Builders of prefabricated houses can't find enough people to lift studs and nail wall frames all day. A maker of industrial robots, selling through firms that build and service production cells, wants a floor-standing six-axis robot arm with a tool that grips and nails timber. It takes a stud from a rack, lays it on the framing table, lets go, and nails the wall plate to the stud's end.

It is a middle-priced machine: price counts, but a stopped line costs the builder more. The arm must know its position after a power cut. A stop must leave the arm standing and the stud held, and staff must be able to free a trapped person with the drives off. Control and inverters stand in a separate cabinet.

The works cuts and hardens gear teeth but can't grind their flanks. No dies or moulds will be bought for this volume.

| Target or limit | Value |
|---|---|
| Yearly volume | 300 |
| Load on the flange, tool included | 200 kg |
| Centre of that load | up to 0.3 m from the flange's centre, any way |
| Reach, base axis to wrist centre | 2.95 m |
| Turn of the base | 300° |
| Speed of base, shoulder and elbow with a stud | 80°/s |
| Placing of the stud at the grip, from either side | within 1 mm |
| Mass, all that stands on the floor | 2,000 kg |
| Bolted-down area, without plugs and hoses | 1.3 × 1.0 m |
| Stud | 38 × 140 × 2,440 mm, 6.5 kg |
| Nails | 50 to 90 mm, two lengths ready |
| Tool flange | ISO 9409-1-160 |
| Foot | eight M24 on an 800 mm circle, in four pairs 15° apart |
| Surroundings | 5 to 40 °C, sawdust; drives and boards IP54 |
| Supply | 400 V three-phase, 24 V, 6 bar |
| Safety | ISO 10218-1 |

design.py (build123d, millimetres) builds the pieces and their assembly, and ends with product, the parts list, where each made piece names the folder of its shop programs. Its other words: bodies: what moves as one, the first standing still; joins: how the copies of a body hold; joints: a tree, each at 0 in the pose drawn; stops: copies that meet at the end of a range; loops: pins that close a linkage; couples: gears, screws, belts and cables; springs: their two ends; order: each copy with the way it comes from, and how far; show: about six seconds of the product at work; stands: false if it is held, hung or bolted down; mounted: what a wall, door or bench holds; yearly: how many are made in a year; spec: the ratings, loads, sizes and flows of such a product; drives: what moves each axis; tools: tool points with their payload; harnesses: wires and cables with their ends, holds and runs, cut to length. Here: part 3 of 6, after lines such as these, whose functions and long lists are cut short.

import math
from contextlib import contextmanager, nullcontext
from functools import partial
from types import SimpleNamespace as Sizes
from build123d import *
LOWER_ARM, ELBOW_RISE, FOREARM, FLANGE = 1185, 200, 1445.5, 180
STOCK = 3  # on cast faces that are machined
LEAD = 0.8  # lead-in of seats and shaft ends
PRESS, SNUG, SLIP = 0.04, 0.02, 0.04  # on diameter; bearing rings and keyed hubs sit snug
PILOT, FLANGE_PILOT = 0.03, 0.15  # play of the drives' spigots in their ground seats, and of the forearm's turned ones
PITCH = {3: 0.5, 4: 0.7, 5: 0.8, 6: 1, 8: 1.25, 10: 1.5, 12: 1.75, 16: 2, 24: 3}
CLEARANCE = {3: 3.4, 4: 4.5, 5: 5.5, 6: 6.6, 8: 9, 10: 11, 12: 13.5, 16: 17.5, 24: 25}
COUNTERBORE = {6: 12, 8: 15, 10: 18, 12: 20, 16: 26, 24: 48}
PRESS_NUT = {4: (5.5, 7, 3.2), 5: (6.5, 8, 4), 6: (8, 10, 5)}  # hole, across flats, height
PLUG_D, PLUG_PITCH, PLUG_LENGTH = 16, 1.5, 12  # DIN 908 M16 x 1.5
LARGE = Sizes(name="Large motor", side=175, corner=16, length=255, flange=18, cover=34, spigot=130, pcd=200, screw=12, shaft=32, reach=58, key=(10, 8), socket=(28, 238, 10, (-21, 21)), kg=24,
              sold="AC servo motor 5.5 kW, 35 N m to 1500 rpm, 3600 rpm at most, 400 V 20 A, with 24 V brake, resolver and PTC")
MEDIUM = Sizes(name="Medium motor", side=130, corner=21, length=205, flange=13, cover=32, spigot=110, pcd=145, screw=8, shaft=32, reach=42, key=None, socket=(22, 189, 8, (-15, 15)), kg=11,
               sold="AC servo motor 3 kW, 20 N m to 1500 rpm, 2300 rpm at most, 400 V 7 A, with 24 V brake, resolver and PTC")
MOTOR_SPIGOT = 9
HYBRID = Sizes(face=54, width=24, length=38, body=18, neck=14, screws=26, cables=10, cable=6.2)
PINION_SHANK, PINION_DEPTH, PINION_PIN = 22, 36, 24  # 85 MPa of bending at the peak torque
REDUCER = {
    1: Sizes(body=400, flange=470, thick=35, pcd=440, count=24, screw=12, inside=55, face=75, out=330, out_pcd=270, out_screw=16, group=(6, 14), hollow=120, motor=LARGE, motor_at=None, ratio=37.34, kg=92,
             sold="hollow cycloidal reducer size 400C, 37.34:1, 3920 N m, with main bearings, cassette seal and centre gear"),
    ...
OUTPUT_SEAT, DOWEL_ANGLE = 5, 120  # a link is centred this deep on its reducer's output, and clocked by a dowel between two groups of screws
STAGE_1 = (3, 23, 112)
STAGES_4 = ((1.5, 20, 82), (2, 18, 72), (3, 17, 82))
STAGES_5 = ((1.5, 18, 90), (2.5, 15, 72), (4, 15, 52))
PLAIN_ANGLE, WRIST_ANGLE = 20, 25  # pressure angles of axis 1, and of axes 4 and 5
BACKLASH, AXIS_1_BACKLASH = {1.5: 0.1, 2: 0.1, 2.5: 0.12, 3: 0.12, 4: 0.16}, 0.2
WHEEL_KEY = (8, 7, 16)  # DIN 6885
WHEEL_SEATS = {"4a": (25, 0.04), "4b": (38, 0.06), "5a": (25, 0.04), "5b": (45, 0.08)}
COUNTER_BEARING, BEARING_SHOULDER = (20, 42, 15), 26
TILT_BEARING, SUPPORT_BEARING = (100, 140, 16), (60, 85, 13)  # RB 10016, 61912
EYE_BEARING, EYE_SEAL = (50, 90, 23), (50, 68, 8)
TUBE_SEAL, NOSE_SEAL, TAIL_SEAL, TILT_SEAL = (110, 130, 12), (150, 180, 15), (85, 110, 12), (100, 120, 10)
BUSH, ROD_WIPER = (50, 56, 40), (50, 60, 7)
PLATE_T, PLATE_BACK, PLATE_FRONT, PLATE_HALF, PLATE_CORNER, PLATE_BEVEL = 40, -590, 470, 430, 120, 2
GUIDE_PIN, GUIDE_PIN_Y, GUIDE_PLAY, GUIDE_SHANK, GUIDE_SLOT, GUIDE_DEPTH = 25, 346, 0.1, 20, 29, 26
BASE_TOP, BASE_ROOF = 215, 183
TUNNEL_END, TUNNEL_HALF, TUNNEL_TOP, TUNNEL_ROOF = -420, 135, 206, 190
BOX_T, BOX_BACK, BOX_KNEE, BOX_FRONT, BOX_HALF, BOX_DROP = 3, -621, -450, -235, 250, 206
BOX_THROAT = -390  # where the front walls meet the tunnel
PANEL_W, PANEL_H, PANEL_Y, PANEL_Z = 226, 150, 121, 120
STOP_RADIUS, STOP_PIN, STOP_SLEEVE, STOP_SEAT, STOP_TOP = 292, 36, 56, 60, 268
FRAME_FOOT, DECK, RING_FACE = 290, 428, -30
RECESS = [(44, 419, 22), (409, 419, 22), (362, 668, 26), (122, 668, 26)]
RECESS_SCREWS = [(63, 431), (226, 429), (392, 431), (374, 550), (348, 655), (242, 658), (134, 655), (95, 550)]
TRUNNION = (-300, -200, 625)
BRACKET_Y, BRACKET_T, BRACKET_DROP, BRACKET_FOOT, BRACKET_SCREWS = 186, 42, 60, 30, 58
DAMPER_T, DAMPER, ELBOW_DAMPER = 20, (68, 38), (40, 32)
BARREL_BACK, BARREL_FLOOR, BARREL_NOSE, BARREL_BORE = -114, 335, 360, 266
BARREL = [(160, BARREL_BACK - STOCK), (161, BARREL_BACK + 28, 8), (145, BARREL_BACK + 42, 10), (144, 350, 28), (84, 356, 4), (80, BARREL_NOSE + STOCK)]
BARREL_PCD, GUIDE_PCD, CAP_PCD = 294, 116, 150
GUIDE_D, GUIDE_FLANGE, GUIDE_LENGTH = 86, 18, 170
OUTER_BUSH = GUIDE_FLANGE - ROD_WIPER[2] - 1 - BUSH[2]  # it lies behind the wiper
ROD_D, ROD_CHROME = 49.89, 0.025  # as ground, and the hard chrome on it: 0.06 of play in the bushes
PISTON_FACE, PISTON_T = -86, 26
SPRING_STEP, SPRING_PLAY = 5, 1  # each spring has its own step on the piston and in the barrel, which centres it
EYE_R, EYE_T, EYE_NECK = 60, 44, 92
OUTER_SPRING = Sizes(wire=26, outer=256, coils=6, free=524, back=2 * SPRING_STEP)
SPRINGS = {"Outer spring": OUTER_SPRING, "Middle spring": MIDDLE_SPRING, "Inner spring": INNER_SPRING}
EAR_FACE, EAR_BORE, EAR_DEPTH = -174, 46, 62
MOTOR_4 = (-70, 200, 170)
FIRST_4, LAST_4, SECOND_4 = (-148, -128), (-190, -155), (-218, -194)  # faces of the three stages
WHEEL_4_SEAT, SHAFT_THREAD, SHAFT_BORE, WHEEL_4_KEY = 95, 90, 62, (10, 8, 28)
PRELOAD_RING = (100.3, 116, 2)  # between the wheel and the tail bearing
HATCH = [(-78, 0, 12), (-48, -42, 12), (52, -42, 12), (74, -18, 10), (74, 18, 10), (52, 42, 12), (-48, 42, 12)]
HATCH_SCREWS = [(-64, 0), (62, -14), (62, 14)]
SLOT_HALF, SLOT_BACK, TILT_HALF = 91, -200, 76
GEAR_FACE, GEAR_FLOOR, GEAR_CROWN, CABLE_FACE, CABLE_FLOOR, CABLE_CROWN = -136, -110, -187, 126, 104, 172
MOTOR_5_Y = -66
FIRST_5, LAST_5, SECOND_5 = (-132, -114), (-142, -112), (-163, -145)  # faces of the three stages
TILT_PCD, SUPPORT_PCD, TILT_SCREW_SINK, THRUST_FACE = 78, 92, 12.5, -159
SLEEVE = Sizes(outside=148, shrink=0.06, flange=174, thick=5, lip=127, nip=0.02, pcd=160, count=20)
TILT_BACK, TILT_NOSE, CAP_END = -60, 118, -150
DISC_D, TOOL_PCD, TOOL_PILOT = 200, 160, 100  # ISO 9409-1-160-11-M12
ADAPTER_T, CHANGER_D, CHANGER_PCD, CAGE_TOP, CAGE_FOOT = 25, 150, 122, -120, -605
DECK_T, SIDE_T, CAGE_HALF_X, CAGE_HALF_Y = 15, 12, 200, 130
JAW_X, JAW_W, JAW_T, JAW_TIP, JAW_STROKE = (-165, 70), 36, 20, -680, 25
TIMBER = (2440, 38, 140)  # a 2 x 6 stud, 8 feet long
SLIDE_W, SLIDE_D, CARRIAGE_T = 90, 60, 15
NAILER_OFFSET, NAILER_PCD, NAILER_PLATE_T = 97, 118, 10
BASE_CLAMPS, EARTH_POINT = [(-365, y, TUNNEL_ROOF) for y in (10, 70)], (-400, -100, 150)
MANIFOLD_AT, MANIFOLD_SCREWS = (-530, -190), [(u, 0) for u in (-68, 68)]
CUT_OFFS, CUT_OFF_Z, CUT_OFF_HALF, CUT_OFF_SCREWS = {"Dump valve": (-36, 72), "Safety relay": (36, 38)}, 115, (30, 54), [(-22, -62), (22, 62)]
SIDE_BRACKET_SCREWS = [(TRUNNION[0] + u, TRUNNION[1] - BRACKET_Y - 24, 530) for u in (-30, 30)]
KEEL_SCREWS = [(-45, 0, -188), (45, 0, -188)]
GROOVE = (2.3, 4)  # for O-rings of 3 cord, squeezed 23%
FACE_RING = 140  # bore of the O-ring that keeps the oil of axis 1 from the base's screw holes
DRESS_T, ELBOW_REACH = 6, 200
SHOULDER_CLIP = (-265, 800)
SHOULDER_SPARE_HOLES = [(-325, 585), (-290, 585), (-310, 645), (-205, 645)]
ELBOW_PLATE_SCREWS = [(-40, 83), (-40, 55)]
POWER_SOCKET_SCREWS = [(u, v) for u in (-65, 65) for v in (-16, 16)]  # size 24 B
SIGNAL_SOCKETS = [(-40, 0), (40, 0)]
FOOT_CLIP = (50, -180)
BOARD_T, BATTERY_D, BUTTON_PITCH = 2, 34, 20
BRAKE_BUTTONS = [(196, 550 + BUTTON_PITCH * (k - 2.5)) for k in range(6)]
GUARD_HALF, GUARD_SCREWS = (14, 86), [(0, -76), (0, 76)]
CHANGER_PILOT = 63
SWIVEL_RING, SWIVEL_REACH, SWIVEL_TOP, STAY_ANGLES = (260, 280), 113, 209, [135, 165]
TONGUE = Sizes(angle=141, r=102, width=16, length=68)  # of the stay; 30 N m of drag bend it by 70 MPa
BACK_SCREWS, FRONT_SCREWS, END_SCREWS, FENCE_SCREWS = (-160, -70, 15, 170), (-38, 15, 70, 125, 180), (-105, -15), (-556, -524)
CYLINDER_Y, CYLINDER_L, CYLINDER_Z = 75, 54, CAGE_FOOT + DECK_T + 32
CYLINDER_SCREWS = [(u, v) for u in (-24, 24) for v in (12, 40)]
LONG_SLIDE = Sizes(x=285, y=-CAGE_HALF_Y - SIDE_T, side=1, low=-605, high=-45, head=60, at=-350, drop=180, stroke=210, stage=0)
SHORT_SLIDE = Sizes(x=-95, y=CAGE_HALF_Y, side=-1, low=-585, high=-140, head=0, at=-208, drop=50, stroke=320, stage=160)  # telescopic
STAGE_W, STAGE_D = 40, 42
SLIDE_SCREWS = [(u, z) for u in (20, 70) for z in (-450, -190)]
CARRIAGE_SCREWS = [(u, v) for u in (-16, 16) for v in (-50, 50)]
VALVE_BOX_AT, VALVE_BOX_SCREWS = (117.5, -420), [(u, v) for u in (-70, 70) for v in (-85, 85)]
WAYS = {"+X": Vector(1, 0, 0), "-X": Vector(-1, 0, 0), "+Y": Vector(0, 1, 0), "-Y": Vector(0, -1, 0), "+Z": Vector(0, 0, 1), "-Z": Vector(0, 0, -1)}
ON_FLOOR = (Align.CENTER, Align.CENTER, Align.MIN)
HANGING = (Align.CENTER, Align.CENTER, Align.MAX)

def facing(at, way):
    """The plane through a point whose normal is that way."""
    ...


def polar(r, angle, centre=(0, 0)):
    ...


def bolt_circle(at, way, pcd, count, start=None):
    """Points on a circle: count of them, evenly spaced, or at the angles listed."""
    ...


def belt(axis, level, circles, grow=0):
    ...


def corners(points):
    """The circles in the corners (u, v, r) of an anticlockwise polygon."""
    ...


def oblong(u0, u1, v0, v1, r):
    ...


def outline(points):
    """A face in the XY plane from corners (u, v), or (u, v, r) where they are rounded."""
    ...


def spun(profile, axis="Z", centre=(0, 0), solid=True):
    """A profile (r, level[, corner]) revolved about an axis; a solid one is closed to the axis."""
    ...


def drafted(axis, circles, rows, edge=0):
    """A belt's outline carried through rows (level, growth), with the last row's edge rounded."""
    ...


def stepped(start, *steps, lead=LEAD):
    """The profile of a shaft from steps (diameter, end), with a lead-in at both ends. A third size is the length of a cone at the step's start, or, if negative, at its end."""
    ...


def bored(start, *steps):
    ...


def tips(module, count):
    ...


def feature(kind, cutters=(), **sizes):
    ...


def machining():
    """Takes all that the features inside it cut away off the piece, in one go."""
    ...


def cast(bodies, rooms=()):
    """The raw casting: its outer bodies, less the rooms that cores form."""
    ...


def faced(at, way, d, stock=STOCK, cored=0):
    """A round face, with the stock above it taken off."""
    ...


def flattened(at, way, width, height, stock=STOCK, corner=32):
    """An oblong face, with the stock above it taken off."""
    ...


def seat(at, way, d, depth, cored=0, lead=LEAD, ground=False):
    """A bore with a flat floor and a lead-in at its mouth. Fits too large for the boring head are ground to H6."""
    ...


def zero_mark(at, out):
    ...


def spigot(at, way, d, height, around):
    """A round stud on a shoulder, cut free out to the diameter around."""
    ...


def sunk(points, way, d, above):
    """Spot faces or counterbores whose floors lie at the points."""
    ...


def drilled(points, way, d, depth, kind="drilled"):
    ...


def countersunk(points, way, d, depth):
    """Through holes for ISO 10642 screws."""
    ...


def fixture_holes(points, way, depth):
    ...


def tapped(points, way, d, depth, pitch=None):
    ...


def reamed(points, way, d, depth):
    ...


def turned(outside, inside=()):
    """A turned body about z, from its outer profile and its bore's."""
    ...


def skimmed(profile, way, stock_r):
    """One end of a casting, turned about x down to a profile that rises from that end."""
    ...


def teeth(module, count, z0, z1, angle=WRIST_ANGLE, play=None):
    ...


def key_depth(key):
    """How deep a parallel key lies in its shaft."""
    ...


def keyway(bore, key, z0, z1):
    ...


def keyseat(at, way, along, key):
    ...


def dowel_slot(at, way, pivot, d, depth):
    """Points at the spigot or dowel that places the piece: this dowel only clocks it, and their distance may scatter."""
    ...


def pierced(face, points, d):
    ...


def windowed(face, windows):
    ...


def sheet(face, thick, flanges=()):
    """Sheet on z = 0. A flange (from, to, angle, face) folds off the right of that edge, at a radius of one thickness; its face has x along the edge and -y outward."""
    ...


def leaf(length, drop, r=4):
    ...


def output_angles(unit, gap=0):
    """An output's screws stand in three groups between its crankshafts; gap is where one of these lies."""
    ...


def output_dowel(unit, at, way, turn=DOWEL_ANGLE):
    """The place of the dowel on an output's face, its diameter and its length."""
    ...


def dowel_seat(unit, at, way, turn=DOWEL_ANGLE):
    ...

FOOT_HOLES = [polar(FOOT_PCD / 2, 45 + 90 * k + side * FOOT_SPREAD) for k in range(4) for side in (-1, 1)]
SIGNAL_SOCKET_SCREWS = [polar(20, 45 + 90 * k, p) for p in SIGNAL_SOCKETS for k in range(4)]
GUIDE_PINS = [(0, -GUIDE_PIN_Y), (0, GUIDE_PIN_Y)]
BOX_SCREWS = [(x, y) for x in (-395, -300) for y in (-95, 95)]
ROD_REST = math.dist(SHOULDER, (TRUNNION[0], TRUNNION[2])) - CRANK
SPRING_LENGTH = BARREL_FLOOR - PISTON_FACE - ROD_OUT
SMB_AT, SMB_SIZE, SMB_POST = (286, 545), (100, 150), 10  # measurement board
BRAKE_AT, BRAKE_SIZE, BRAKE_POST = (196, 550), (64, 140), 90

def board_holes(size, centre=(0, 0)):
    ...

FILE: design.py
# ================================================================ balancer
def make_balancer_housing():
    shoulder, end = BRACKET_Y - BRACKET_T / 2 - 0.5, BRACKET_Y + BRACKET_T / 2 - 1
    trunnions = spun([(28, -end), (29, -shoulder - 4), (46, -shoulder - 2), (58, -120), (58, 120), (46, shoulder + 2), (29, shoulder + 4), (28, end)], "Y")
    steps = [(s.outer / 2 + SPRING_PLAY + ease, BARREL_FLOOR - s.back - rise) for s in SPRINGS.values() for ease, rise in ((0.5, SPRING_STEP), (0, 0))]
    room = spun([(BARREL_BORE / 2, BARREL_BACK - 80), (BARREL_BORE / 2, steps[0][1] - 4), *steps, (GUIDE_D / 2 - STOCK, BARREL_FLOOR), (GUIDE_D / 2 - STOCK, BARREL_NOSE + 60)], "X")
    back, nose = (BARREL_BACK, 0, 0), (BARREL_NOSE, 0, 0)
    with BuildPart() as housing, machining():
        cast([spun(BARREL, "X"), trunnions], [room])
        fixture_holes(bolt_circle((357, 0, 0), "+X", 220, 4), "+X", 34)  # they also let the barrel breathe
        faced(back, "-X", 330, cored=BARREL_BORE - 4)
        tapped(bolt_circle(back, "-X", BARREL_PCD, 8), "-X", 10, 20)
        faced(nose, "+X", 170, cored=GUIDE_D - 8)
        seat(nose, "+X", GUIDE_D, BARREL_NOSE - BARREL_FLOOR + 1, cored=GUIDE_D - 2 * STOCK)
        tapped(bolt_circle(nose, "+X", GUIDE_PCD, 6), "+X", 10, 20)
        for side, way in ((1, "+Y"), (-1, "-Y")):
            spigot((0, side * shoulder, 0), way, BUSH[0] - 0.08, end - shoulder, 100)
    return housing.part


def make_balancer_cover():
    with BuildPart() as cover, machining():
        holes = [polar(BARREL_PCD / 2, 22.5 + 45 * k) for k in range(8)]
        sheet(pierced(pierced(outline([(*polar(171, 22.5 + 45 * k), 90) for k in range(8)]), holes, CLEARANCE[10]), [(0, 0)], 100), 10)
        tapped(bolt_circle((0, 0, 10), "+Z", CAP_PCD, 4), "+Z", 8, 13)
    return cover.part


def make_balancer_cap():
    with BuildPart() as cap, machining():
        turned([(85, 0), (86, 1), (86, 7), (85, 8), (64, 8), (64, 16), (50, 26)])
        seat((0, 0, 0), "-Z", 96, 20, lead=0)
        drilled(bolt_circle((0, 0, 8), "+Z", CAP_PCD, 4), "+Z", CLEARANCE[8], 9)
    return cap.part


def make_rod_guide():
    with BuildPart() as guide, machining():
        turned(stepped(-GUIDE_LENGTH, (76, -32), (GUIDE_D - SLIP, 0), (140, GUIDE_FLANGE)),
               bored(-GUIDE_LENGTH, (BUSH[1], BUSH[2] - GUIDE_LENGTH), (BUSH[0] + 2, OUTER_BUSH), (BUSH[1], GUIDE_FLANGE - ROD_WIPER[2]), (ROD_WIPER[1], GUIDE_FLANGE)))
        drilled(bolt_circle((0, 0, GUIDE_FLANGE), "+Z", GUIDE_PCD, 6), "+Z", CLEARANCE[10], GUIDE_FLANGE + 1)
    return guide.part


def make_piston():
    """Each spring stands on a turned step, and is centred by the next."""
    steps = [(s.outer / 2 - s.wire - SPRING_PLAY, rise - s.back) for s in reversed(SPRINGS.values()) for rise in (SPRING_STEP, 0)]
    rim, pilot = -OUTER_SPRING.back, steps[0][0]
    with BuildPart() as piston, machining():
        cast([spun([(40, -PISTON_T - STOCK), (44, -PISTON_T + 1), (129, -PISTON_T + 2, 4), (130, rim + STOCK), (pilot + 4, SPRING_STEP + STOCK), (40, 16, 4), (38, 20 + STOCK)], "X")])
        skimmed([(46, -PISTON_T)], "-X", 46)
        skimmed([(35, 20), (35, 12), *steps, (132, rim)], "+X", 132)
        drilled([(20, 0, 0)], "+X", CLEARANCE[24], PISTON_T + 22)
        seat((20, 0, 0), "+X", BUSH[0], 10, cored=CLEARANCE[24])
    return piston.part


def make_piston_rod():
    end = ROD_REST - EYE_NECK
    with BuildPart() as rod, machining():
        turned(stepped(PISTON_FACE + 10, (ROD_D, end), (24, end + 30), lead=2))
        feature("relief", [spun([(9.8, end), (13, end), (13, end + 6), (9.8, end + 6)], solid=False)], d=19.6, z0=end, z1=end + 6)
        feature("thread", d=24, pitch=3, start=end + 30, end=end + 6)
        tapped([(0, 0, PISTON_FACE + 10)], "-Z", 24, 42)
    return rod.part


def flat_casting(circles, half, bore, faces):
    """A slab that is parted in its middle, cored for its bore, and faced on both sides over (x, length, width)."""
    edge = half + STOCK
    cast([drafted("Z", circles, [(-edge, -0.6), (0, 0), (edge, -0.6)])], [spun([(bore / 2 - STOCK - 1, -2 * edge), (bore / 2 - STOCK, -edge), (bore / 2 - STOCK, edge), (bore / 2 - STOCK - 1, 2 * edge)])])
    for z, way in ((half, "+Z"), (-half, "-Z")):
        flattened((faces[0], 0, z), way, *faces[1:])


def make_rod_eye():
    top = EYE_T / 2
    with BuildPart() as eye, machining():
        flat_casting([(0, 0, EYE_R), *((4 - STOCK - EYE_NECK, y, 4) for y in (24, -24))], top, EYE_SEAL[1], (-16, 190, 140))
        flattened((-EYE_NECK, 0, 0), "-X", 110, 80)
        seat((0, 0, top), "+Z", EYE_BEARING[1], top + EYE_BEARING[2] / 2, cored=EYE_SEAL[1] - 2 * STOCK)
        seat((0, 0, -top), "-Z", EYE_SEAL[1], top - EYE_BEARING[2] / 2 + 1, cored=EYE_SEAL[1] - 2 * STOCK)
        tapped([(-EYE_NECK, 0, 0)], "-X", 24, 35)
        tapped([(EYE_R, 0, 0)], "+X", 6, 18)
    return eye.part


def make_seal_ring():
    width = (EYE_T - EYE_BEARING[2]) / 2
    with BuildPart() as ring:
        turned(stepped(0, (EYE_BEARING[1] + 2 * PRESS, width)), bored(0, (EYE_SEAL[1], width)))
    return ring.part


def make_eye_shaft():
    length = EAR_FACE + EAR_DEPTH - 4 - (TRUNNION[1] - EYE_T / 2 - 1)
    with BuildPart() as shaft, machining():
        turned(stepped(0, (EAR_BORE + 1.5 * PRESS, EAR_DEPTH - 4), (EYE_BEARING[0] + SNUG, length, 2)))
        tapped([(0, 0, length)], "+Z", 16, 28)
    return shaft.part


def make_eye_cover():
    with BuildPart() as cover:
        turned(stepped(0, (80, 8)), [(CLEARANCE[16] / 2, 0), (CLEARANCE[16] / 2, 8)])
    return cover.part


def make_trunnion_bracket():
    foot, top, half = BRACKET_FOOT - BRACKET_DROP, BRACKET_T / 2, BRACKET_SCREWS + 18
    with BuildPart() as bracket, machining():
        side = [(half, -BRACKET_DROP - STOCK, 3), (half, foot + 2, 4), (30, foot + 2, 12), (48, 44, 36)]
        flat_casting(corners(side + [(-x, y, r) for x, y, r in side[::-1]]), top, BUSH[1], (0, 200, 160))
        flattened((0, -BRACKET_DROP, 0), "-Y", 200, 80)
        seat((0, 0, top), "+Z", BUSH[1], BRACKET_T + 0.5, cored=BUSH[1] - 2 * STOCK)
        sunk([(side * BRACKET_SCREWS, foot, 0) for side in (-1, 1)], "+Y", COUNTERBORE[16], 4)
        drilled([(side * BRACKET_SCREWS, foot, 0) for side in (-1, 1)], "+Y", CLEARANCE[16], BRACKET_FOOT + 1)
    return bracket.part


# ================================================================ gears and shafts
def make_axis_1_pinion():
    module, count, _ = STAGE_1
    with BuildPart() as pinion, machining():
        turned(stepped(0, (tips(module, count), 30), (52, 56)), bored(0, (LARGE.shaft - SNUG, 56)))
        teeth(module, count, 0, 30, PLAIN_ANGLE, AXIS_1_BACKLASH)
        keyway(LARGE.shaft, LARGE.key, 0, 56)
    return pinion.part


def shank_pinion(stage, near, far):
    """A pinion that is pressed and pinned into its motor's shaft, whose end lies on z = 0."""
    module, count, _ = stage
    with BuildPart() as pinion, machining():
        turned(stepped(-PINION_DEPTH, (PINION_SHANK + PRESS / 2, near), (tips(module, count), far), lead=0.5))
        teeth(module, count, near, far)
        reamed([(PINION_SHANK / 2 + PRESS, 0, -PINION_PIN)], "+X", 5, PINION_SHANK + 1)
    return pinion.part


def make_axis_4_pinion():
    end = MOTOR_4[0] - MEDIUM.reach
    return shank_pinion(STAGES_4[0], end - FIRST_4[1] - 1, end - FIRST_4[0] + 1)


def make_axis_5_pinion():
    end = MOTOR_5_Y - MEDIUM.reach
    return shank_pinion(STAGES_5[0], end - FIRST_5[1] - 1, end - FIRST_5[0] + 1)


def countershaft(label, stage, low, high, pinion, wheel):
    """A pinion cut on its shaft, between bearings whose inner faces lie at low and high, with a keyed seat for a wheel."""
    module, count, _ = stage
    d, _, width = COUNTER_BEARING
    tip, land, collar = tips(module, count), sum(WHEEL_SEATS[label]), WHEEL_SEATS[label][0] + 4
    if pinion[0] < wheel[0]:
        middle = [(BEARING_SHOULDER, pinion[0]), (tip, pinion[1]), (collar, wheel[0]), (land, high, -1)]
    else:
        middle = [(BEARING_SHOULDER, wheel[0]), (land, wheel[1], 1), (collar, pinion[0]), (tip, pinion[1]), (BEARING_SHOULDER, high)]
    with BuildPart() as shaft, machining():
        turned(stepped(low - width + 1, (d + SNUG, low), *middle, (d + SNUG, high + width - 1)))
        teeth(module, count, *pinion)
        keyseat((land / 2, 0, sum(wheel) / 2), "+X", "+Z", WHEEL_KEY)
    return shaft.part


def make_countershaft_4a():
    return countershaft("4a", STAGES_4[1], SECOND_4[0] - 3, FIRST_4[1] + 3, SECOND_4, FIRST_4)


def make_countershaft_4b():
    return countershaft("4b", STAGES_4[2], SECOND_4[0] - 3, LAST_4[1] + 3, LAST_4, SECOND_4)


def make_countershaft_5a():
    return countershaft("5a", STAGES_5[1], SECOND_5[0] - 2, GEAR_FLOOR - 1, SECOND_5, FIRST_5)


def make_countershaft_5b():
    return countershaft("5b", STAGES_5[2], SECOND_5[0] - 2, GEAR_FLOOR - 1, LAST_5, SECOND_5)


def keyed_wheel(stage, faces, bore, key=WHEEL_KEY):
    module, _, count = stage
    low, high = faces
    with BuildPart() as wheel, machining():
        turned(stepped(low, (tips(module, count), high), lead=0.5), bored(low, (bore, high)))
        teeth(module, count, low, high)
        keyway(bore, key, low, high)
    return wheel.part


def make_wheel_4a():
    return keyed_wheel(STAGES_4[0], FIRST_4, WHEEL_SEATS["4a"][0])


def make_wheel_4b():
    return keyed_wheel(STAGES_4[1], SECOND_4, WHEEL_SEATS["4b"][0])


def make_axis_4_wheel():
    """Shrunk on against the shaft's shoulder, free of play; the key clocks it."""
    return keyed_wheel(STAGES_4[2], LAST_4, WHEEL_4_SEAT, WHEEL_4_KEY)


def make_preload_ring():
    """Sets the forearm's bearings. With their end play drawn out, the step from the shaft's shoulder to the tail cone is measured, and the ring is ground to 0.05 more."""
    bore, outside, thick = PRELOAD_RING
    with BuildPart() as ring:
        sheet(pierced(Face(Wire.make_circle(outside / 2)), [(0, 0)], bore), thick)
    return ring.part


def make_wheel_5a():
    return keyed_wheel(STAGES_5[0], FIRST_5, WHEEL_SEATS["5a"][0])


def make_wheel_5b():
    return keyed_wheel(STAGES_5[1], SECOND_5, WHEEL_SEATS["5b"][0])


def make_axis_5_wheel():
    """Its hub runs in the main bearing and the seal, and is screwed to the tilt housing; its stub takes the thrust toward the cover."""
    module, _, count = STAGES_5[2]
    low, high = LAST_5
    with BuildPart() as wheel, machining():
        turned(stepped(THRUST_FACE - COUNTER_BEARING[2] + 1, (COUNTER_BEARING[0] + SNUG, THRUST_FACE), (BEARING_SHOULDER, low),
                       (tips(module, count), high), (TILT_BEARING[0] + 12, GEAR_FLOOR), (TILT_BEARING[0] + SNUG, -TILT_HALF, -3), (44 - SLIP, 5 - TILT_HALF), lead=0.5))
        teeth(module, count, low, high)
        floor = GEAR_FLOOR - SLEEVE.thick - 1.5  # of the recess in which the sleeve's flange lies
        spigot((0, 0, floor), "+Z", TILT_BEARING[0] + 20, high - floor, SLEEVE.flange + 3)
        screws = bolt_circle((0, 0, low + TILT_SCREW_SINK), "-Z", TILT_PCD, 10)
        sunk(screws, "-Z", COUNTERBORE[12], TILT_SCREW_SINK)
        drilled(screws, "-Z", CLEARANCE[12], -TILT_HALF - low - TILT_SCREW_SINK + 1)
    return wheel.part


def make_bearing_sleeve():
    """Its skirt stops short of the housing's shoulder, so that the lip presses the bearing's outer ring onto it."""
    face, end = GEAR_FLOOR - SLEEVE.thick, GEAR_FLOOR + TILT_BEARING[2] - 0.5
    with BuildPart() as liner, machining():
        turned(stepped(face, (SLEEVE.flange, GEAR_FLOOR), (SLEEVE.outside + SLEEVE.shrink, end), lead=0.5), bored(face, (SLEEVE.lip, GEAR_FLOOR + SLEEVE.nip), (TILT_BEARING[1], end)))
        countersunk(bolt_circle((0, 0, face), "+Z", SLEEVE.pcd, SLEEVE.count), "-Z", 5, SLEEVE.thick + 1)
    return liner.part


def make_support_shaft():
    end = TILT_HALF - SUPPORT_BEARING[2]
    with BuildPart() as shaft, machining():
        turned(stepped(end, (SUPPORT_BEARING[0] + SNUG, TILT_HALF), (68 - SLIP, CABLE_FLOOR), (110, CABLE_FLOOR + 7)), [(25, end), (24, end + 1), (24, CABLE_FLOOR + 1), (30, CABLE_FLOOR + 7)])
        drilled(bolt_circle((0, 0, CABLE_FLOOR + 7), "+Z", SUPPORT_PCD, 6), "+Z", CLEARANCE[8], 8)
    return shaft.part


def make_turning_disc():
    unit = REDUCER[6]
    face = TILT_NOSE + unit.face - FLANGE
    with BuildPart() as disc, machining():
        turned([(66, face - OUTPUT_SEAT), (68, face + 1), (90, face + 1), (DISC_D / 2, face + 10), (DISC_D / 2, -1), (DISC_D / 2 - 1, 0)], bored(face - OUTPUT_SEAT, (unit.out, face), (40, -7), (TOOL_PILOT, 0)))
        screws = bolt_circle((0, 0, -15.5), "+Z", unit.out_pcd, output_angles(unit))
        sunk(screws, "+Z", COUNTERBORE[8], 8.5)
        drilled(screws, "+Z", CLEARANCE[8], 11)
        tapped(bolt_circle((0, 0, 0), "+Z", TOOL_PCD, [30 * k for k in range(1, 12)]), "+Z", 12, 28)
        reamed([(TOOL_PCD / 2, 0, 0)], "+Z", 12, 15)
        dowel_seat(unit, (0, 0, face), "-Z")
        zero_mark((DISC_D / 2, 0, -10), WAYS["+X"])
    return disc.part


def make_protection_tube():
    low, high = BASE_TOP - 25, DECK + 6
    with BuildPart() as tube:
        turned(stepped(low, (TUBE_SEAL[0] + 2 * PRESS, high), lead=1.5), bored(low, (98, high - 10), (96, high)))
    return tube.part

def make_protection_ring():
    """Its bead snaps under the step in the tube's mouth."""
    with BuildPart() as ring, machining():
        turned([(47.5, -16), (48.4, -13), (48.4, 0), (59, 0), (60, 1), (60, 9), (59, 10)], [(45, -16), (44, -15), (44, 1), (47, 7), (53, 10)])
        feature("relief", [sleeve(95.8, 98, -10.2, 0)], d=95.8, z0=-10.2, z1=0)
    return ring.part


def make_guide_pin():
    """Its shank is pressed into the floor plate up to the head."""
    with BuildPart() as pin:
        turned(stepped(-30, (GUIDE_SHANK + PRESS, 0), (GUIDE_PIN - GUIDE_PLAY, GUIDE_DEPTH - 2, -10)))
    return pin.part


def make_stop_pin():
    with BuildPart() as pin:
        turned(stepped(-62, (STOP_PIN + 10, -56), (STOP_PIN + PRESS, STOP_SEAT)))
    return pin.part


def make_stop_sleeve():
    with BuildPart() as sleeve:
        turned(stepped(-56, (STOP_SLEEVE, -2), lead=2), bored(-56, (STOP_PIN - 0.6, -2)))  # stretched onto the pin
    return sleeve.part


def make_damper(length, width):
    with BuildPart() as damper:
        with BuildSketch():
            RectangleRounded(width, length, 5)
        extrude(amount=DAMPER_T)
    return damper.part


# ================================================================ plates, covers and brackets
def make_floor_plate():
    x0, x1, y, cut = PLATE_BACK, PLATE_FRONT, PLATE_HALF, PLATE_CORNER
    rim = [(x0 + cut, -y), (x1 - cut, -y), (x1, cut - y), (x1, y - cut), (x1 - cut, y), (x0 + cut, y), (x0, y - cut), (x0, cut - y)]
    with BuildPart() as plate, machining():
        sheet(outline(rim), PLATE_T)
        chamfer(plate.edges().group_by(Axis.Z)[-1], PLATE_BEVEL)
        feature("bevel", rim=rim, z=PLATE_T - PLATE_BEVEL)
        tapped([(*p, PLATE_T) for p in FOOT_HOLES], "+Z", 24, PLATE_T + 6)
        reamed([(*p, PLATE_T) for p in GUIDE_PINS], "+Z", GUIDE_SHANK, PLATE_T + 1)
        drilled([(u, v, PLATE_T) for u, v in ((-480, -330), (-480, 330), (110, -385), (110, 385), (425, -130), (425, 130))], "+Z", 22, PLATE_T + 1)  # floor anchors
    return plate.part


def panel_screws():
    return [(u * (PANEL_W / 2 - 9), v * (PANEL_H / 2 - 9)) for u in (-1, 1) for v in (-1, 0, 1)]


def make_connector_box():
    """Its top lies on z = 0; back and sides fold down."""
    y, gap = BOX_HALF, 4
    top = outline([(BOX_BACK, -y), (BOX_KNEE, -y), (BOX_FRONT, -TUNNEL_HALF - 4), (BOX_FRONT, -26), (-STOP_RADIUS - 38, -26, 6), (-STOP_RADIUS - 38, 26, 6), (BOX_FRONT, 26), (BOX_FRONT, TUNNEL_HALF + 4), (BOX_KNEE, y), (BOX_BACK, y)])
    down = TUNNEL_TOP + STOCK - BOX_T - PANEL_Z
    lap = gap + BOX_T - 0.3  # below the bends the walls reach into the corners, which are welded
    wall = lambda length, before, after: outline([(0, 0), *([(0, -1), (-before, -1)] if before else []), (-before, -BOX_DROP), (length + after, -BOX_DROP), *([(length + after, -1), (length, -1)] if after else []), (length, 0)])
    back = windowed(wall(2 * (y - gap), lap, lap), [(y - gap + side * PANEL_Y - 92, y - gap + side * PANEL_Y + 92, -down - 56, -down + 56, 8) for side in (-1, 1)])
    side, clamp_screws = BOX_KNEE - BOX_BACK - gap, [(u + end, v) for u, v, _ in BASE_CLAMPS for end in (-20, 20)]
    with BuildPart() as box, machining():
        sheet(pierced(top, BOX_SCREWS + clamp_screws, CLEARANCE[6]), BOX_T,
              [((BOX_BACK + gap, -y), (BOX_KNEE, -y), -90, wall(side, lap, 0)), ((BOX_KNEE, y), (BOX_BACK + gap, y), -90, wall(side, 0, lap)), ((BOX_BACK, y - gap), (BOX_BACK, gap - y), -90, back)])
        drilled([(MANIFOLD_AT[0] + u, MANIFOLD_AT[1] + v, BOX_T) for u, v in MANIFOLD_SCREWS], "+Z", PRESS_NUT[6][0], BOX_T + 1)
        drilled([(BOX_BACK - 2 * BOX_T, s * PANEL_Y + u, PANEL_Z - TUNNEL_TOP - STOCK + v) for s in (-1, 1) for u, v in panel_screws()], "-X", PRESS_NUT[5][0], BOX_T + 1)
        drilled([(MANIFOLD_AT[0] + inlet + u, y + 2 * BOX_T, CUT_OFF_Z - TUNNEL_TOP - STOCK - v) for inlet, _ in CUT_OFFS.values() for u, v in CUT_OFF_SCREWS], "+Y", PRESS_NUT[5][0], BOX_T + 1)
    return box.part


def make_connector_box_floor():
    """Welded into the box. It lies on the floor plate, and its two front walls close the box against the tunnel."""
    back, y, throat, height = BOX_BACK - BOX_T, BOX_HALF + BOX_T, TUNNEL_HALF + 1, TUNNEL_TOP + STOCK - 2 * BOX_T
    inner, outer = (BOX_THROAT, throat), (BOX_KNEE - 2 * BOX_T, y - BOX_T - 0.1)
    half = [(TUNNEL_END - 1, throat), inner, outer, (outer[0] - 8, outer[1] - 4), (outer[0] - 10, y), (back, y)]
    length, lean = math.dist(inner, outer), 9  # the walls follow the tunnel's draft
    left = outline([(0, 0), (-lean, -height), (length, -height, 6), (length, 0)])
    right = outline([(0, 0), (0, -height, 6), (length + lean, -height), (length, 0)])
    with BuildPart() as floor:
        sheet(outline([(u, -v) for u, v in half[::-1]] + half), BOX_T, [(inner, outer, 90, left), ((outer[0], -outer[1]), (inner[0], -inner[1]), 90, right)])
    return floor.part


def make_hose_stay():
    """Lies under the manifold, and carries the clip that takes the pull of the tool's lines"""
    u, v = FOOT_CLIP
    with BuildPart() as stay, machining():
        sheet(pierced(outline([(-80, 22, 6), (-80, -22, 6), (u - 50, v - 22, 12), (u + 16, v - 22, 12), (80, -22, 6), (80, 22, 6)]), MANIFOLD_SCREWS, CLEARANCE[6]), DRESS_T)
        tapped([(u, v, DRESS_T)], "+Z", 6, DRESS_T + 2)
    return stay.part


def panel():
    return pierced(Face(belt("Z", 0, oblong(-PANEL_W / 2, PANEL_W / 2, -PANEL_H / 2, PANEL_H / 2, 5))), panel_screws(), CLEARANCE[5])


def make_power_panel():
    with BuildPart() as plate, machining():
        sheet(windowed(panel(), [(-56, 56, -18, 18, 3)]), BOX_T)
        drilled([(*p, BOX_T) for p in POWER_SOCKET_SCREWS], "+Z", PRESS_NUT[4][0], BOX_T + 1)
    return plate.part


def make_signal_panel():
    with BuildPart() as plate, machining():
        sheet(pierced(panel(), SIGNAL_SOCKETS, 21), BOX_T)
        drilled([(*p, BOX_T) for p in SIGNAL_SOCKET_SCREWS], "+Z", PRESS_NUT[4][0], BOX_T + 1)
    return plate.part


def make_recess_cover():
    with BuildPart() as cover:
        sheet(pierced(pierced(outline(RECESS), RECESS_SCREWS, CLEARANCE[6]), BRAKE_BUTTONS, 14), BOX_T)
        with machining():
            drilled([(BRAKE_AT[0] + u, BRAKE_AT[1] + v, BOX_T) for u, v in GUARD_SCREWS], "+Z", PRESS_NUT[6][0], BOX_T + 1)
    return cover.part


def make_button_guard():
    """A channel whose walls stand 20 above the brake release buttons: only a finger reaches them."""
    u, v = GUARD_HALF
    window = (-10, 10, -3 * BUTTON_PITCH - 1, 3 * BUTTON_PITCH + 1, 9)
    with BuildPart() as guard:
        sheet(pierced(windowed(outline([(-u, -v), (u, -v), (u, v), (-u, v)]), [window]), GUARD_SCREWS, CLEARANCE[6]), BOX_T, [((s * u, -s * v), (s * u, s * v), 90, leaf(2 * v, 17, 12)) for s in (-1, 1)])
    return guard.part


def make_hatch():
    with BuildPart() as hatch:
        sheet(pierced(outline(HATCH), HATCH_SCREWS, CLEARANCE[6]), BOX_T)
    return hatch.part


def make_clamp_hatch():
    with BuildPart() as hatch:
        sheet(pierced(outline(HATCH), [*HATCH_SCREWS, (-20, 0), (20, 0)], CLEARANCE[6]), BOX_T)
    return hatch.part


def make_shoulder_bracket():
    """Carries the hoses past the balancer; drawn in the frame's x and z."""
    shape = outline([(-350, 505, 10), (-220, 505, 20), (-180, 610, 30), (20, 610, 10), (20, 700, 10), (-200, 700, 30), (-230, 850, 12), (-300, 850, 12), (-350, 700, 30)])
    with BuildPart() as bracket, machining():
        sheet(pierced(shape, [(x, z) for x, _, z in SIDE_BRACKET_SCREWS], CLEARANCE[10]), DRESS_T)
        spare = [(*p, DRESS_T) for p in SHOULDER_SPARE_HOLES]
        fixture_holes(spare, "+Z", DRESS_T + 1)
        drilled(spare, "+Z", CLEARANCE[10], DRESS_T + 1)
        tapped([(*SHOULDER_CLIP, DRESS_T)], "+Z", 6, DRESS_T + 2)
    return bracket.part


def make_elbow_bracket():
    """Hangs under the arm housing; its flange on the left carries the connector plate."""
    top = outline([(-70, -22, 8), (70, -22, 8), (70, 30, 20), (-90, 170, 20), (-90, ELBOW_REACH), (-220, ELBOW_REACH), (-220, 170, 20), (-70, 40, 20)])
    side = outline([(0, 0), (0, -30, 3), (-70, -30, 6), (-70, -84, 8), (110, -84, 20), (150, -76, 30), (265, -76, 8), (265, -28, 8), (130, -28, 6), (130, 0)])
    with BuildPart() as bracket, machining():
        sheet(pierced(top, [p[:2] for p in KEEL_SCREWS], CLEARANCE[10]), DRESS_T, [((-90, ELBOW_REACH), (-220, ELBOW_REACH), 90, side)])
        tapped([(x, ELBOW_REACH + 2 * DRESS_T, z) for x, z in ELBOW_PLATE_SCREWS], "+Y", 6, DRESS_T + 2)
    return bracket.part


def make_elbow_plate():
    """Its foot lies on the bracket; the flange has the holes for couplings."""
    front = pierced(leaf(100, 84), [(u, -v) for u in (22, 50, 78) for v in (24, 60)], 17)
    with BuildPart() as plate:
        sheet(pierced(outline([(-60, -50, 5), (0, -50), (0, 50), (-60, 50, 5)]), [(-30, -39), (-30, -11)], CLEARANCE[6]), BOX_T, [((0, -50), (0, 50), 90, front)])
    return plate.part


def bare_board(size):
    with BuildPart() as board:
        with BuildSketch():
            Rectangle(*size)
            with Locations(*board_holes(size)):
                Circle(1.6, mode=Mode.SUBTRACT)
        extrude(amount=BOARD_T)
    return board.part


def make_measurement_board():
    return bare_board(SMB_SIZE)


def make_brake_board():
    return bare_board(BRAKE_SIZE)


# ================================================================ tool
def make_tool_adapter():
    with BuildPart() as adapter, machining():
        turned(stepped(-ADAPTER_T, (DISC_D, 0), (TOOL_PILOT - SLIP, 6)), bored(-ADAPTER_T, (CHANGER_PILOT, 6)))
        screws = bolt_circle((0, 0, -12), "+Z", TOOL_PCD, 6)
        sunk(screws, "-Z", COUNTERBORE[12], ADAPTER_T - 12)
        drilled(screws, "-Z", CLEARANCE[12], 13)
        tapped(bolt_circle((0, 0, -ADAPTER_T), "+Z", CHANGER_PCD, 6, 0), "-Z", 10, ADAPTER_T + 3)
        dowel_slot((-TOOL_PCD / 2, 0, -ADAPTER_T), "-Z", (0, 0, -ADAPTER_T), 12, ADAPTER_T + 0.5)
    return adapter.part


def make_swivel_stay():
    """Lies under two screws of the last reducer; its tongue stands in the fork of the changer's ring, with radial play."""
    holes, edge, half = [polar(REDUCER[6].pcd / 2, a - TONGUE.angle) for a in STAY_ANGLES], TONGUE.r - DRESS_T, TONGUE.width / 2
    face = outline([(62, -18), (84, -18, 4), (edge - 4, -half), (edge, -half), (edge, half), (edge - 4, half), (80, 42, 8), (52, 42)])
    with BuildPart() as stay:
        sheet(pierced(pierced(face, [(0, 0)], REDUCER[6].body + 1.2), holes, CLEARANCE[8]), DRESS_T, [((edge, -half), (edge, half), -90, leaf(TONGUE.width, TONGUE.length, 2))])
    return stay.part


def deck(face, rows):
    """A level plate of the cage, tapped in its edges for the upright ones."""
    sheet(face, DECK_T)
    tapped([(x, -CAGE_HALF_Y, DECK_T / 2) for x in BACK_SCREWS[:rows]], "-Y", 6, 16)
    tapped([(x, CAGE_HALF_Y, DECK_T / 2) for x in FRONT_SCREWS], "+Y", 6, 16)
    tapped([(-CAGE_HALF_X, y, DECK_T / 2) for y in END_SCREWS], "-X", 6, 16)


def make_cage_top():
    face = Face(belt("Z", 0, oblong(-CAGE_HALF_X, CAGE_HALF_X, -CAGE_HALF_Y, CAGE_HALF_Y, 3)))
    face = windowed(pierced(face, [polar(CHANGER_PCD / 2, 30 + 60 * k) for k in range(6)], CLEARANCE[10]), [(-170, -105, -95, 95, 16), (105, 170, -95, 95, 16)])
    with BuildPart() as top, machining():
        deck(pierced(face, [(0, 0)], CHANGER_PILOT + 0.4), 4)
    return top.part


def make_cage_floor():
    x, y = CAGE_HALF_X, CAGE_HALF_Y
    near, far, deep = SHORT_SLIDE.x + STAGE_W + 3, SHORT_SLIDE.x - 35, y - SLIDE_D - 1  # the upper slide's stage and carriage run through this notch
    face = outline([(-x, -y, 3), (40, -y, 3), (40, -48, 12), (92, -48, 6), (92, -16, 8), (x, -16, 6), (x, y, 3), (near, y, 2), (near, deep, 6), (far, deep, 6), (far, y, 2), (-x, y, 3)])
    face = windowed(face, [(u - JAW_W / 2 - 2, u + JAW_W / 2 + 2, TIMBER[1] / 2 - 5, TIMBER[1] / 2 + JAW_T + JAW_STROKE + 2, 2) for u in JAW_X] + [(-110, 20, -95, 30, 16)])
    with BuildPart() as floor, machining():
        deck(face, 3)
        drilled([(u + a, CYLINDER_Y + b, DECK_T) for u in JAW_X for a, b in CYLINDER_SCREWS], "+Z", CLEARANCE[8], DECK_T + 1)
        drilled([(u + a, -(TIMBER[1] + JAW_T) / 2, DECK_T) for u in JAW_X for a in (-9, 9)], "+Z", CLEARANCE[8], DECK_T + 1)
    return floor.part


def deck_rows(places, floor):
    return [(u, CAGE_TOP - DECK_T / 2, SIDE_T) for u in places] + [(u, CAGE_FOOT + DECK_T / 2, SIDE_T) for u in places[:floor]]


def make_cage_back():
    """Drawn in the tool's x and z, like the front plate."""
    face = Face(belt("Z", 0, oblong(-CAGE_HALF_X - SIDE_T, LONG_SLIDE.x, CAGE_FOOT, CAGE_TOP, 4)))
    face = windowed(face, [(*u, *v, 14) for u in ((-165, -20), (30, 180)) for v in ((-560, -410), (-375, -170))])
    with BuildPart() as back, machining():
        sheet(face, SIDE_T)
        drilled(deck_rows(BACK_SCREWS, 3), "+Z", CLEARANCE[6], SIDE_T + 1)
        drilled([(LONG_SLIDE.x - u, z, SIDE_T) for u, z in SLIDE_SCREWS], "+Z", CLEARANCE[8], SIDE_T + 1)
    return back.part


def make_cage_front():
    face = Face(belt("Z", 0, oblong(SHORT_SLIDE.x, CAGE_HALF_X, CAGE_FOOT, CAGE_TOP, 4)))
    face = windowed(face, [(*u, *v, 14) for u in ((-5, 35), (60, 105), (130, 175)) for v in ((-570, -350), (-325, -155))])
    with BuildPart() as front, machining():
        sheet(face, SIDE_T)
        drilled(deck_rows(FRONT_SCREWS, 5), "+Z", CLEARANCE[6], SIDE_T + 1)
        drilled([(SHORT_SLIDE.x + u, z, SIDE_T) for u, z in SLIDE_SCREWS], "+Z", CLEARANCE[8], SIDE_T + 1)
        tapped([(VALVE_BOX_AT[0] + u, VALVE_BOX_AT[1] + v, SIDE_T) for u, v in VALVE_BOX_SCREWS], "+Z", 6, SIDE_T + 2)
    return front.part


def make_cage_end():
    face = Face(belt("Z", 0, oblong(-CAGE_HALF_Y, 20, CAGE_FOOT, CAGE_TOP, 4)))
    with BuildPart() as end, machining():
        sheet(windowed(face, [(-100, -10, *v, 14) for v in ((-560, -410), (-375, -170))]), SIDE_T)
        drilled(deck_rows(END_SCREWS, 2), "+Z", CLEARANCE[6], SIDE_T + 1)
        tapped([(5, z, SIDE_T) for z in FENCE_SCREWS], "+Z", 6, SIDE_T + 2)
    return end.part


def make_nail_fence():
    """An angle that stands out beside the upper nailer and guards its flank; drawn in the tool's y and z."""
    low, high = FENCE_SCREWS[0] - 16, FENCE_SCREWS[1] + 16
    wing = pierced(leaf(high - low, 125), [(u, -v) for u in (16, 48) for v in (25, 52, 79, 106)], 7)
    with BuildPart() as fence:
        sheet(pierced(outline([(-10, low, 4), (26, low), (26, high), (-10, high, 4)]), [(5, z) for z in FENCE_SCREWS], CLEARANCE[6]), DRESS_T, [((26, low), (26, high), -90, wing)])
    return fence.part


def jaw(top):
    """A finger with a lead-in at its tip, drawn in the tool's y and z with its grip face on x = 0."""
    face = outline([(0, top, 1), (0, JAW_TIP + 10, 4), (5, JAW_TIP, 2), (JAW_T, JAW_TIP, 8), (JAW_T, top, 1)])
    add(Pos(0, 0, -JAW_W / 2) * Solid.extrude(face, (0, 0, JAW_W)))
    feature("block", face=face, z0=-JAW_W / 2, z1=JAW_W / 2)
    tapped([(JAW_T, JAW_TIP + v, z) for v in (16, 42) for z in (-10, 10)], "+X", 6, JAW_T + 3)  # take grip pads for other timber sizes


def make_fixed_jaw():
    with BuildPart() as finger, machining():
        jaw(CAGE_FOOT)
        tapped([(JAW_T / 2, CAGE_FOOT, z) for z in (-9, 9)], "+Y", 8, 18)
    return finger.part


def make_moving_jaw():
    with BuildPart() as finger, machining():
        jaw(CYLINDER_Z + 28)
        drilled([(0, CYLINDER_Z + v, 0) for v in (-16, 16)], "-X", CLEARANCE[8], JAW_T + 1)
    return finger.part


def nailer_plate(slide):
    """Origin on the nailer's axis; the carriage lies toward -x, and higher."""
    left, right, top = -NAILER_OFFSET - 28, -NAILER_OFFSET + 28, slide.drop + 64
    face = outline([(left, -68, 20), (53, -68, 20), (53, 68, 20), (right, 68, 16), (right, top, 6), (left, top, 6)])
    holes = [polar(NAILER_PCD / 2, 45 + 90 * k) for k in range(4)] + [(u - NAILER_OFFSET, v + slide.drop) for u, v in CARRIAGE_SCREWS]
    with BuildPart() as plate:
        sheet(pierced(pierced(face, [(0, 0)], 91), holes, CLEARANCE[8]), NAILER_PLATE_T)
    return plate.part


def make_lower_nailer_plate():
    return nailer_plate(LONG_SLIDE)


def make_upper_nailer_plate():
    return nailer_plate(SHORT_SLIDE)


def make_timber():
    with BuildPart() as timber:
        with BuildSketch(Plane.YZ):
            RectangleRounded(*TIMBER[1:], 3)
        extrude(amount=TIMBER[0] / 2, both=True)
    return timber.part


# ================================================================ bought parts
def sleeve(bore, outside, z0, z1):
    return spun([(bore / 2, z0), (outside / 2, z0), (outside / 2, z1), (bore / 2, z1)], solid=False)


def rods(points, way, d, depth):
    """Cylinders that go from the points into a part, for its holes."""
    return [Solid.make_cylinder(d / 2, depth, facing(p, way).offset(-depth)) for p in points]


def threads(points, way, d, depth):
    return [{"male": False, "d": d, "pitch": PITCH[d], "from": list(Vector(p)), "to": list(Vector(p) - WAYS[way] * depth)} for p in points]


def make_ring(bore, outside, width):
    with BuildPart() as ring:
        add(sleeve(bore, outside, 0, width))
    return ring.part


def make_cap_screw(d, length):
    head, key = {3: (5.5, 2.5), 4: (7, 3), 5: (8.5, 4), 6: (10, 5), 8: (13, 6), 10: (16, 8), 12: (18, 10), 16: (24, 14)}[d]
    with BuildPart() as screw:
        add(spun([(d / 2, -length), (d / 2, 0), (head / 2, 0), (head / 2, d)]))
        with BuildSketch(Plane.XY.offset(d)):
            RegularPolygon(key / 2, 6, major_radius=False)
        extrude(amount=-0.55 * d, mode=Mode.SUBTRACT)
    return screw.part


def make_countersunk_screw(d, length):
    with BuildPart() as screw:
        add(spun([(d / 2, -length), (d / 2, -0.62 * d), (1.12 * d, 0)]))
        with BuildSketch():
            RegularPolygon(d / 3, 6, major_radius=False)
        extrude(amount=-0.4 * d, mode=Mode.SUBTRACT)
    return screw.part


def make_tie_mount():
    with BuildPart() as mount:
        with BuildSketch():
            RectangleRounded(34, 40, 5)
            Circle(CLEARANCE[6] / 2, mode=Mode.SUBTRACT)
        extrude(amount=8)
        with Locations((0, -12, 0), (0, 12, 0)):
            Box(34, 8, 3, align=ON_FLOOR, mode=Mode.SUBTRACT)
    return mount.part


def make_bolt_m24(length):
    with BuildPart() as bolt:
        Cylinder(12, length, align=HANGING)
        with BuildSketch():
            RegularPolygon(18, 6, major_radius=False)
        extrude(amount=15)
    return bolt.part


def make_pin(d, length):
    with BuildPart() as pin:
        add(spun(stepped(0, (d, length), lead=0.5)))
    return pin.part


def make_key(key):
    with BuildPart() as bar:
        with BuildSketch():
            SlotOverall(key[2], key[0])
        extrude(amount=key[1])
    return bar.part


def make_oil_plug():
    with BuildPart() as plug:
        add(spun([(PLUG_D / 2, -PLUG_LENGTH), (PLUG_D / 2, 0), (10.5, 0), (10.5, 3)]))
        with BuildSketch(Plane.XY.offset(3)):
            RegularPolygon(4, 6, major_radius=False)
        extrude(amount=-7.5, mode=Mode.SUBTRACT)
    return plug.part


def make_grease_nipple():
    with BuildPart() as nipple:
        add(spun([(3, -5.5), (3, 0), (4, 0), (4, 3), (2, 5), (3.2, 8), (2, 10.5)]))
    return nipple.part


def make_o_ring(bore, cord):
    with BuildPart() as ring:
        Torus((bore + cord) / 2, cord / 2)
    return ring.part


def make_lip_seal(size):
    bore, outside, width = size
    r0, r1 = bore / 2, (outside + PRESS) / 2
    with BuildPart() as seal:
        add(spun([(r0 + 1.5, 0), (r1, 0), (r1, width), (r1 - 2, width), (r1 - 2, 2), (r0 + 3.5, 2), (r0 + 2.5, width - 1), (r0, width - 1), (r0, width - 3)], solid=False))
    return seal.part


def make_rod_wiper():
    """Its steel case is pressed in; the lip stands out of the guide and scrapes the rod."""
    bore, outside, width = ROD_WIPER
    r0, r1 = bore / 2, (outside + PRESS) / 2
    with BuildPart() as wiper:
        add(spun([(r0 + 1, 0), (r1, 0), (r1, width), (r0 + 2.5, width), (r0 + 0.6, width + 3), (ROD_D / 2, width + 3), (ROD_D / 2, width + 2), (r0 + 1, width - 2)], solid=False))
    return wiper.part


def make_bearing_ring(size, inner, taper):
    """The inner ring carries the rolling elements. A taper roller bearing's outer ring has its back on z = 0."""
    bore, outside, width = size
    r0, r1 = bore / 2, (outside + SNUG) / 2
    at = lambda share: r0 + share * (r1 - r0)
    if taper and inner:
        profile = [(r0, 1), (at(0.55) - 0.04, 1), (at(0.8) - 0.04, 0.8 * width), (at(0.4), 0.88 * width), (at(0.4), width), (r0, width)]
    elif taper:
        profile = [(at(0.55), 0), (r1, 0), (r1, 0.8 * width), (at(0.8), 0.8 * width), (at(0.55), 1)]
    elif inner:
        profile = [(r0, 0), (at(0.34), 0), (at(0.34), 0.2 * width), (at(0.64) - 0.04, 0.2 * width), (at(0.84) - 0.04, width / 2), (at(0.64) - 0.04, 0.8 * width), (at(0.34), 0.8 * width), (at(0.34), width), (r0, width)]
    else:
        profile = [(at(0.64), 0), (r1, 0), (r1, width), (at(0.64), width), (at(0.64), 0.8 * width), (at(0.84), width / 2), (at(0.64), 0.2 * width)]
    with BuildPart() as ring:
        add(spun(profile, solid=False))
    return ring.part


def make_lock_nut():
    with BuildPart() as nut:
        add(sleeve(SHAFT_THREAD, 120, 0, 16))
        with PolarLocations(60, 4):
            Box(8, 10, 32, mode=Mode.SUBTRACT)
    return nut.part


def make_spring(spring):
    return make_ring(spring.outer - 2 * spring.wire, spring.outer, SPRING_LENGTH)


def motor_outline(motor, half):
    """A square with its corners cut away for the flange screws."""
    cut = motor.pcd / 2 * math.sqrt(2) - half - 1.25 * motor.screw - 1
    return corners([(*polar(v, 90 * k + 90, polar(half, 90 * k)), 5) for k in range(4) for v in (-cut, cut)])


def motor_stack(motor):
    """Where the winding ends, the brake starts, the resolver starts and the cover starts."""
    end = motor.length - motor.cover
    return round(0.68 * end), round(0.75 * end), round(0.92 * end), end


def motor_socket(motor, low, high):
    """A power and a signal socket, if they lie on this part of the motor."""
    if motor.socket and low < motor.socket[1] < high:
        d, z, proud, places = motor.socket
        mouths = [(motor.side / 2 + proud, y, z) for y in places]
        add(rods(mouths, "+X", d, proud + 6))
        add([facing(p, "+X") * sleeve(d - 9, d - 5, -proud, 0) for p in mouths], mode=Mode.SUBTRACT)


def hybrid_face():
    """The face of the small motor's socket, with y along the motor."""
    return facing((HYBRID.face, 0, TILT_NOSE - REDUCER[6].motor_at), "+X")


def hybrid_screws(level):
    return [(0, side * HYBRID.screws / 2, level) for side in (-1, 1)]


def hybrid_threads():
    return [hybrid_face().from_local_coords(p) for p in hybrid_screws(0)], "+X", 4, 9


def hybrid_shell(z0, z1):
    return drafted("Z", oblong(-HYBRID.width / 2, HYBRID.width / 2, -HYBRID.length / 2, HYBRID.length / 2, 8), [(z0, 0), (z1, 0)])


def hybrid_insert(play):
    """A trapezium, so that it enters one way only."""
    return drafted("Z", corners([(-9, -7, 2), (9, -7, 2), (6, 7, 2), (-6, 7, 2)]), [(-6 - play, play), (0, play)])


def make_motor_plug():
    top = HYBRID.body + HYBRID.neck
    with BuildPart() as plug:
        add([hybrid_shell(0, HYBRID.body), hybrid_insert(0), drafted("Z", oblong(-11, 11, -7, 7, 6), [(HYBRID.body, 0), (top, 0)], 1)])
        add(rods([(side * HYBRID.cables / 2, 0, top) for side in (-1, 1)], "+Z", HYBRID.cable, top - 6), mode=Mode.SUBTRACT)
        add(rods(hybrid_screws(0), "-Z", CLEARANCE[4], HYBRID.body), mode=Mode.SUBTRACT)
    return plug.part


def make_stator(motor):
    half, (winding, brake, _, end) = motor.side / 2, motor_stack(motor)
    with BuildPart() as stator:
        add(drafted("Z", oblong(-half, half, -half, half, motor.corner), [(0, 0), (motor.flange, 0)]))
        add(drafted("Z", motor_outline(motor, half - 1), [(motor.flange, 0), (end, 0)]))
        with Locations((0, 0, end / 2)), PolarLocations(half - 1, 4), Locations((0, -0.29 * half), (0, 0.29 * half)):
            Box(5, 0.08 * half, 0.7 * end, mode=Mode.SUBTRACT)  # cooling flutes
        Cylinder(motor.spigot / 2 - SLIP / 2, MOTOR_SPIGOT, align=HANGING)
        add(sleeve(motor.spigot - 2 * GROOVE[0], motor.spigot, -3 - GROOVE[1], -3), mode=Mode.SUBTRACT)
        journal = motor.shaft / 2 + 0.03
        add(spun([(journal, -MOTOR_SPIGOT), (journal, 20), (0.52 * half + 0.6, 20), (0.52 * half + 0.6, winding), (journal, winding), (journal, brake), (0.7 * half, brake), (0.7 * half, end)]), mode=Mode.SUBTRACT)
        add(rods(bolt_circle((0, 0, 0), "+Z", motor.pcd, 4), "-Z", CLEARANCE[motor.screw], motor.flange), mode=Mode.SUBTRACT)
        motor_socket(motor, 0, end)
        if not motor.socket:
            add(hybrid_face() * hybrid_shell(-8, 0))
            add([hybrid_face() * hybrid_insert(0.1), *rods(*hybrid_threads())], mode=Mode.SUBTRACT)
    return stator.part


def make_rotor(motor):
    r, (winding, _, _, end) = motor.shaft / 2, motor_stack(motor)
    with BuildPart() as rotor:
        add(spun(stepped(-motor.reach, (motor.shaft, 20.05), (0.52 * motor.side, winding - 0.05), (motor.shaft, end))))
        if motor.key:
            with Locations((r + motor.key[1] / 2 - key_depth(motor.key), 0, 3 - motor.reach)):
                Box(motor.key[1], motor.key[0], motor.reach - MOTOR_SPIGOT - 6, align=ON_FLOOR)
        else:
            add(rods([(0, 0, -motor.reach)], "-Z", PINION_SHANK, PINION_DEPTH) + rods([(r, 0, PINION_PIN - motor.reach)], "+X", 5, 2 * r), mode=Mode.SUBTRACT)
    return rotor.part


def make_brake(motor):
    _, start, end, _ = motor_stack(motor)
    with BuildPart() as brake:
        add(sleeve(motor.shaft + 0.2, 0.7 * motor.side, start, end - 2))
        add(sleeve(0.55 * motor.side, 0.7 * motor.side, start + 5, start + 9), mode=Mode.SUBTRACT)  # the disc between armature and end plate
    return brake.part


def make_resolver(motor):
    *_, start, end = motor_stack(motor)
    with BuildPart() as resolver:
        add([sleeve(motor.shaft + 0.6, 0.7 * motor.side, start, start + 3), sleeve(motor.shaft + 0.6, motor.shaft + 28, start, end)])
    return resolver.part


def make_motor_cover(motor):
    half, start = motor.side / 2, motor_stack(motor)[-1]
    with BuildPart() as cover:
        add(drafted("Z", motor_outline(motor, half), [(start, 0), (motor.length, -1)], 3))
        add(rods([(0, 0, start)], "-Z", 1.4 * half, motor.cover - 4), mode=Mode.SUBTRACT)
        with Locations((0, 0, motor.length)), PolarLocations(0.84 * half, 4, 22):
            Cylinder(4.25, 3, align=ON_FLOOR)  # heads of its M5 screws
        motor_socket(motor, start, motor.length)
    return cover.part


def reducer_race(unit, play):
    """The line between a reducer's case and its output: the seal land and the two main bearings."""
    r, low, high = unit.out / 2, 16 - unit.face, unit.inside - 6
    step = (high - low) / 5
    return [(r + play, low + 0.4 * step), (r - 0.05 * r + play, low + step), (r - 0.05 * r + play, high - step), (r + play, high - 0.4 * step)]


def make_reducer_case(unit):
    r, body, rim, end = unit.out / 2 + 0.04, unit.body / 2 - PILOT / 2, unit.flange / 2, 10 - unit.face
    with BuildPart() as case:
        add(spun([(r, end), *reducer_race(unit, 0.04), (r, unit.inside), (body - 1, unit.inside), (body - 1, 24), (body, 23), (body, 0), (rim, 0), (rim, -unit.thick), (body, -unit.thick), (body, end)], solid=False))
        add(sleeve(unit.body - 2 * GROOVE[0], unit.body, 5, 5 + GROOVE[1]), mode=Mode.SUBTRACT)
        add(rods(bolt_circle((0, 0, 0), "+Z", unit.pcd, unit.count), "+Z", CLEARANCE[unit.screw], unit.thick), mode=Mode.SUBTRACT)
    return case.part


def output_holes(unit):
    return bolt_circle((0, 0, -unit.face), "+Z", unit.out_pcd, output_angles(unit)), "-Z", unit.out_screw, 2 * unit.out_screw


def make_reducer_output(unit):
    r, top = unit.out / 2 - SLIP / 2, unit.inside - 6
    dowel, d, length = output_dowel(unit, (0, 0, -unit.face), "+Z")
    with BuildPart() as output:
        add(spun([(r - LEAD, -unit.face), (r, LEAD - unit.face), *reducer_race(unit, -SLIP / 2), (r, top)]))
        add(rods(*output_holes(unit)) + rods(dowel, "-Z", d, length / 2), mode=Mode.SUBTRACT)
        if unit.hollow:
            add(rods([(0, 0, top)], "+Z", unit.hollow, top + unit.face) + rods([(0, 0, top)], "+Z", unit.hollow + 30.08, 20), mode=Mode.SUBTRACT)  # with the bore of the centre gear's ball bearing
            add(sleeve(FACE_RING - 1, FACE_RING - 1 + 2 * GROOVE[1], -unit.face, GROOVE[0] - unit.face), mode=Mode.SUBTRACT)
            add(rods([(0, 0, -unit.face)], "-Z", FACE_RING - 6, 4), mode=Mode.SUBTRACT)  # its oil gathers here, over the base's drain
        else:
            add(rods([(0, 0, top)], "+Z", unit.motor.shaft + 0.08, 20), mode=Mode.SUBTRACT)
        sun = (unit.hollow + 30 if unit.hollow else unit.motor.shaft) / 2 + 0.5
        with Locations((0, 0, top)), PolarLocations((r - 4 + sun) / 2, 3):
            Cylinder((r - 4 - sun) / 2, 3, align=ON_FLOOR)  # the planet gears on the three crankshafts
    return output.part


def make_input_gear(unit):
    motor, top = unit.motor, unit.inside - 6
    end, mouth = unit.motor_at - motor.reach, unit.motor_at - MOTOR_SPIGOT - 2
    with BuildPart() as gear, machining():
        add(spun(stepped(top - 19.95, (motor.shaft, max(end - 10, top + 3.5)), (motor.shaft + 16, mouth))))
        add(rods([(0, 0, mouth)], "+Z", motor.shaft - SNUG, mouth - end), mode=Mode.SUBTRACT)
        keyway(motor.shaft, motor.key, end, mouth)
    return gear.part
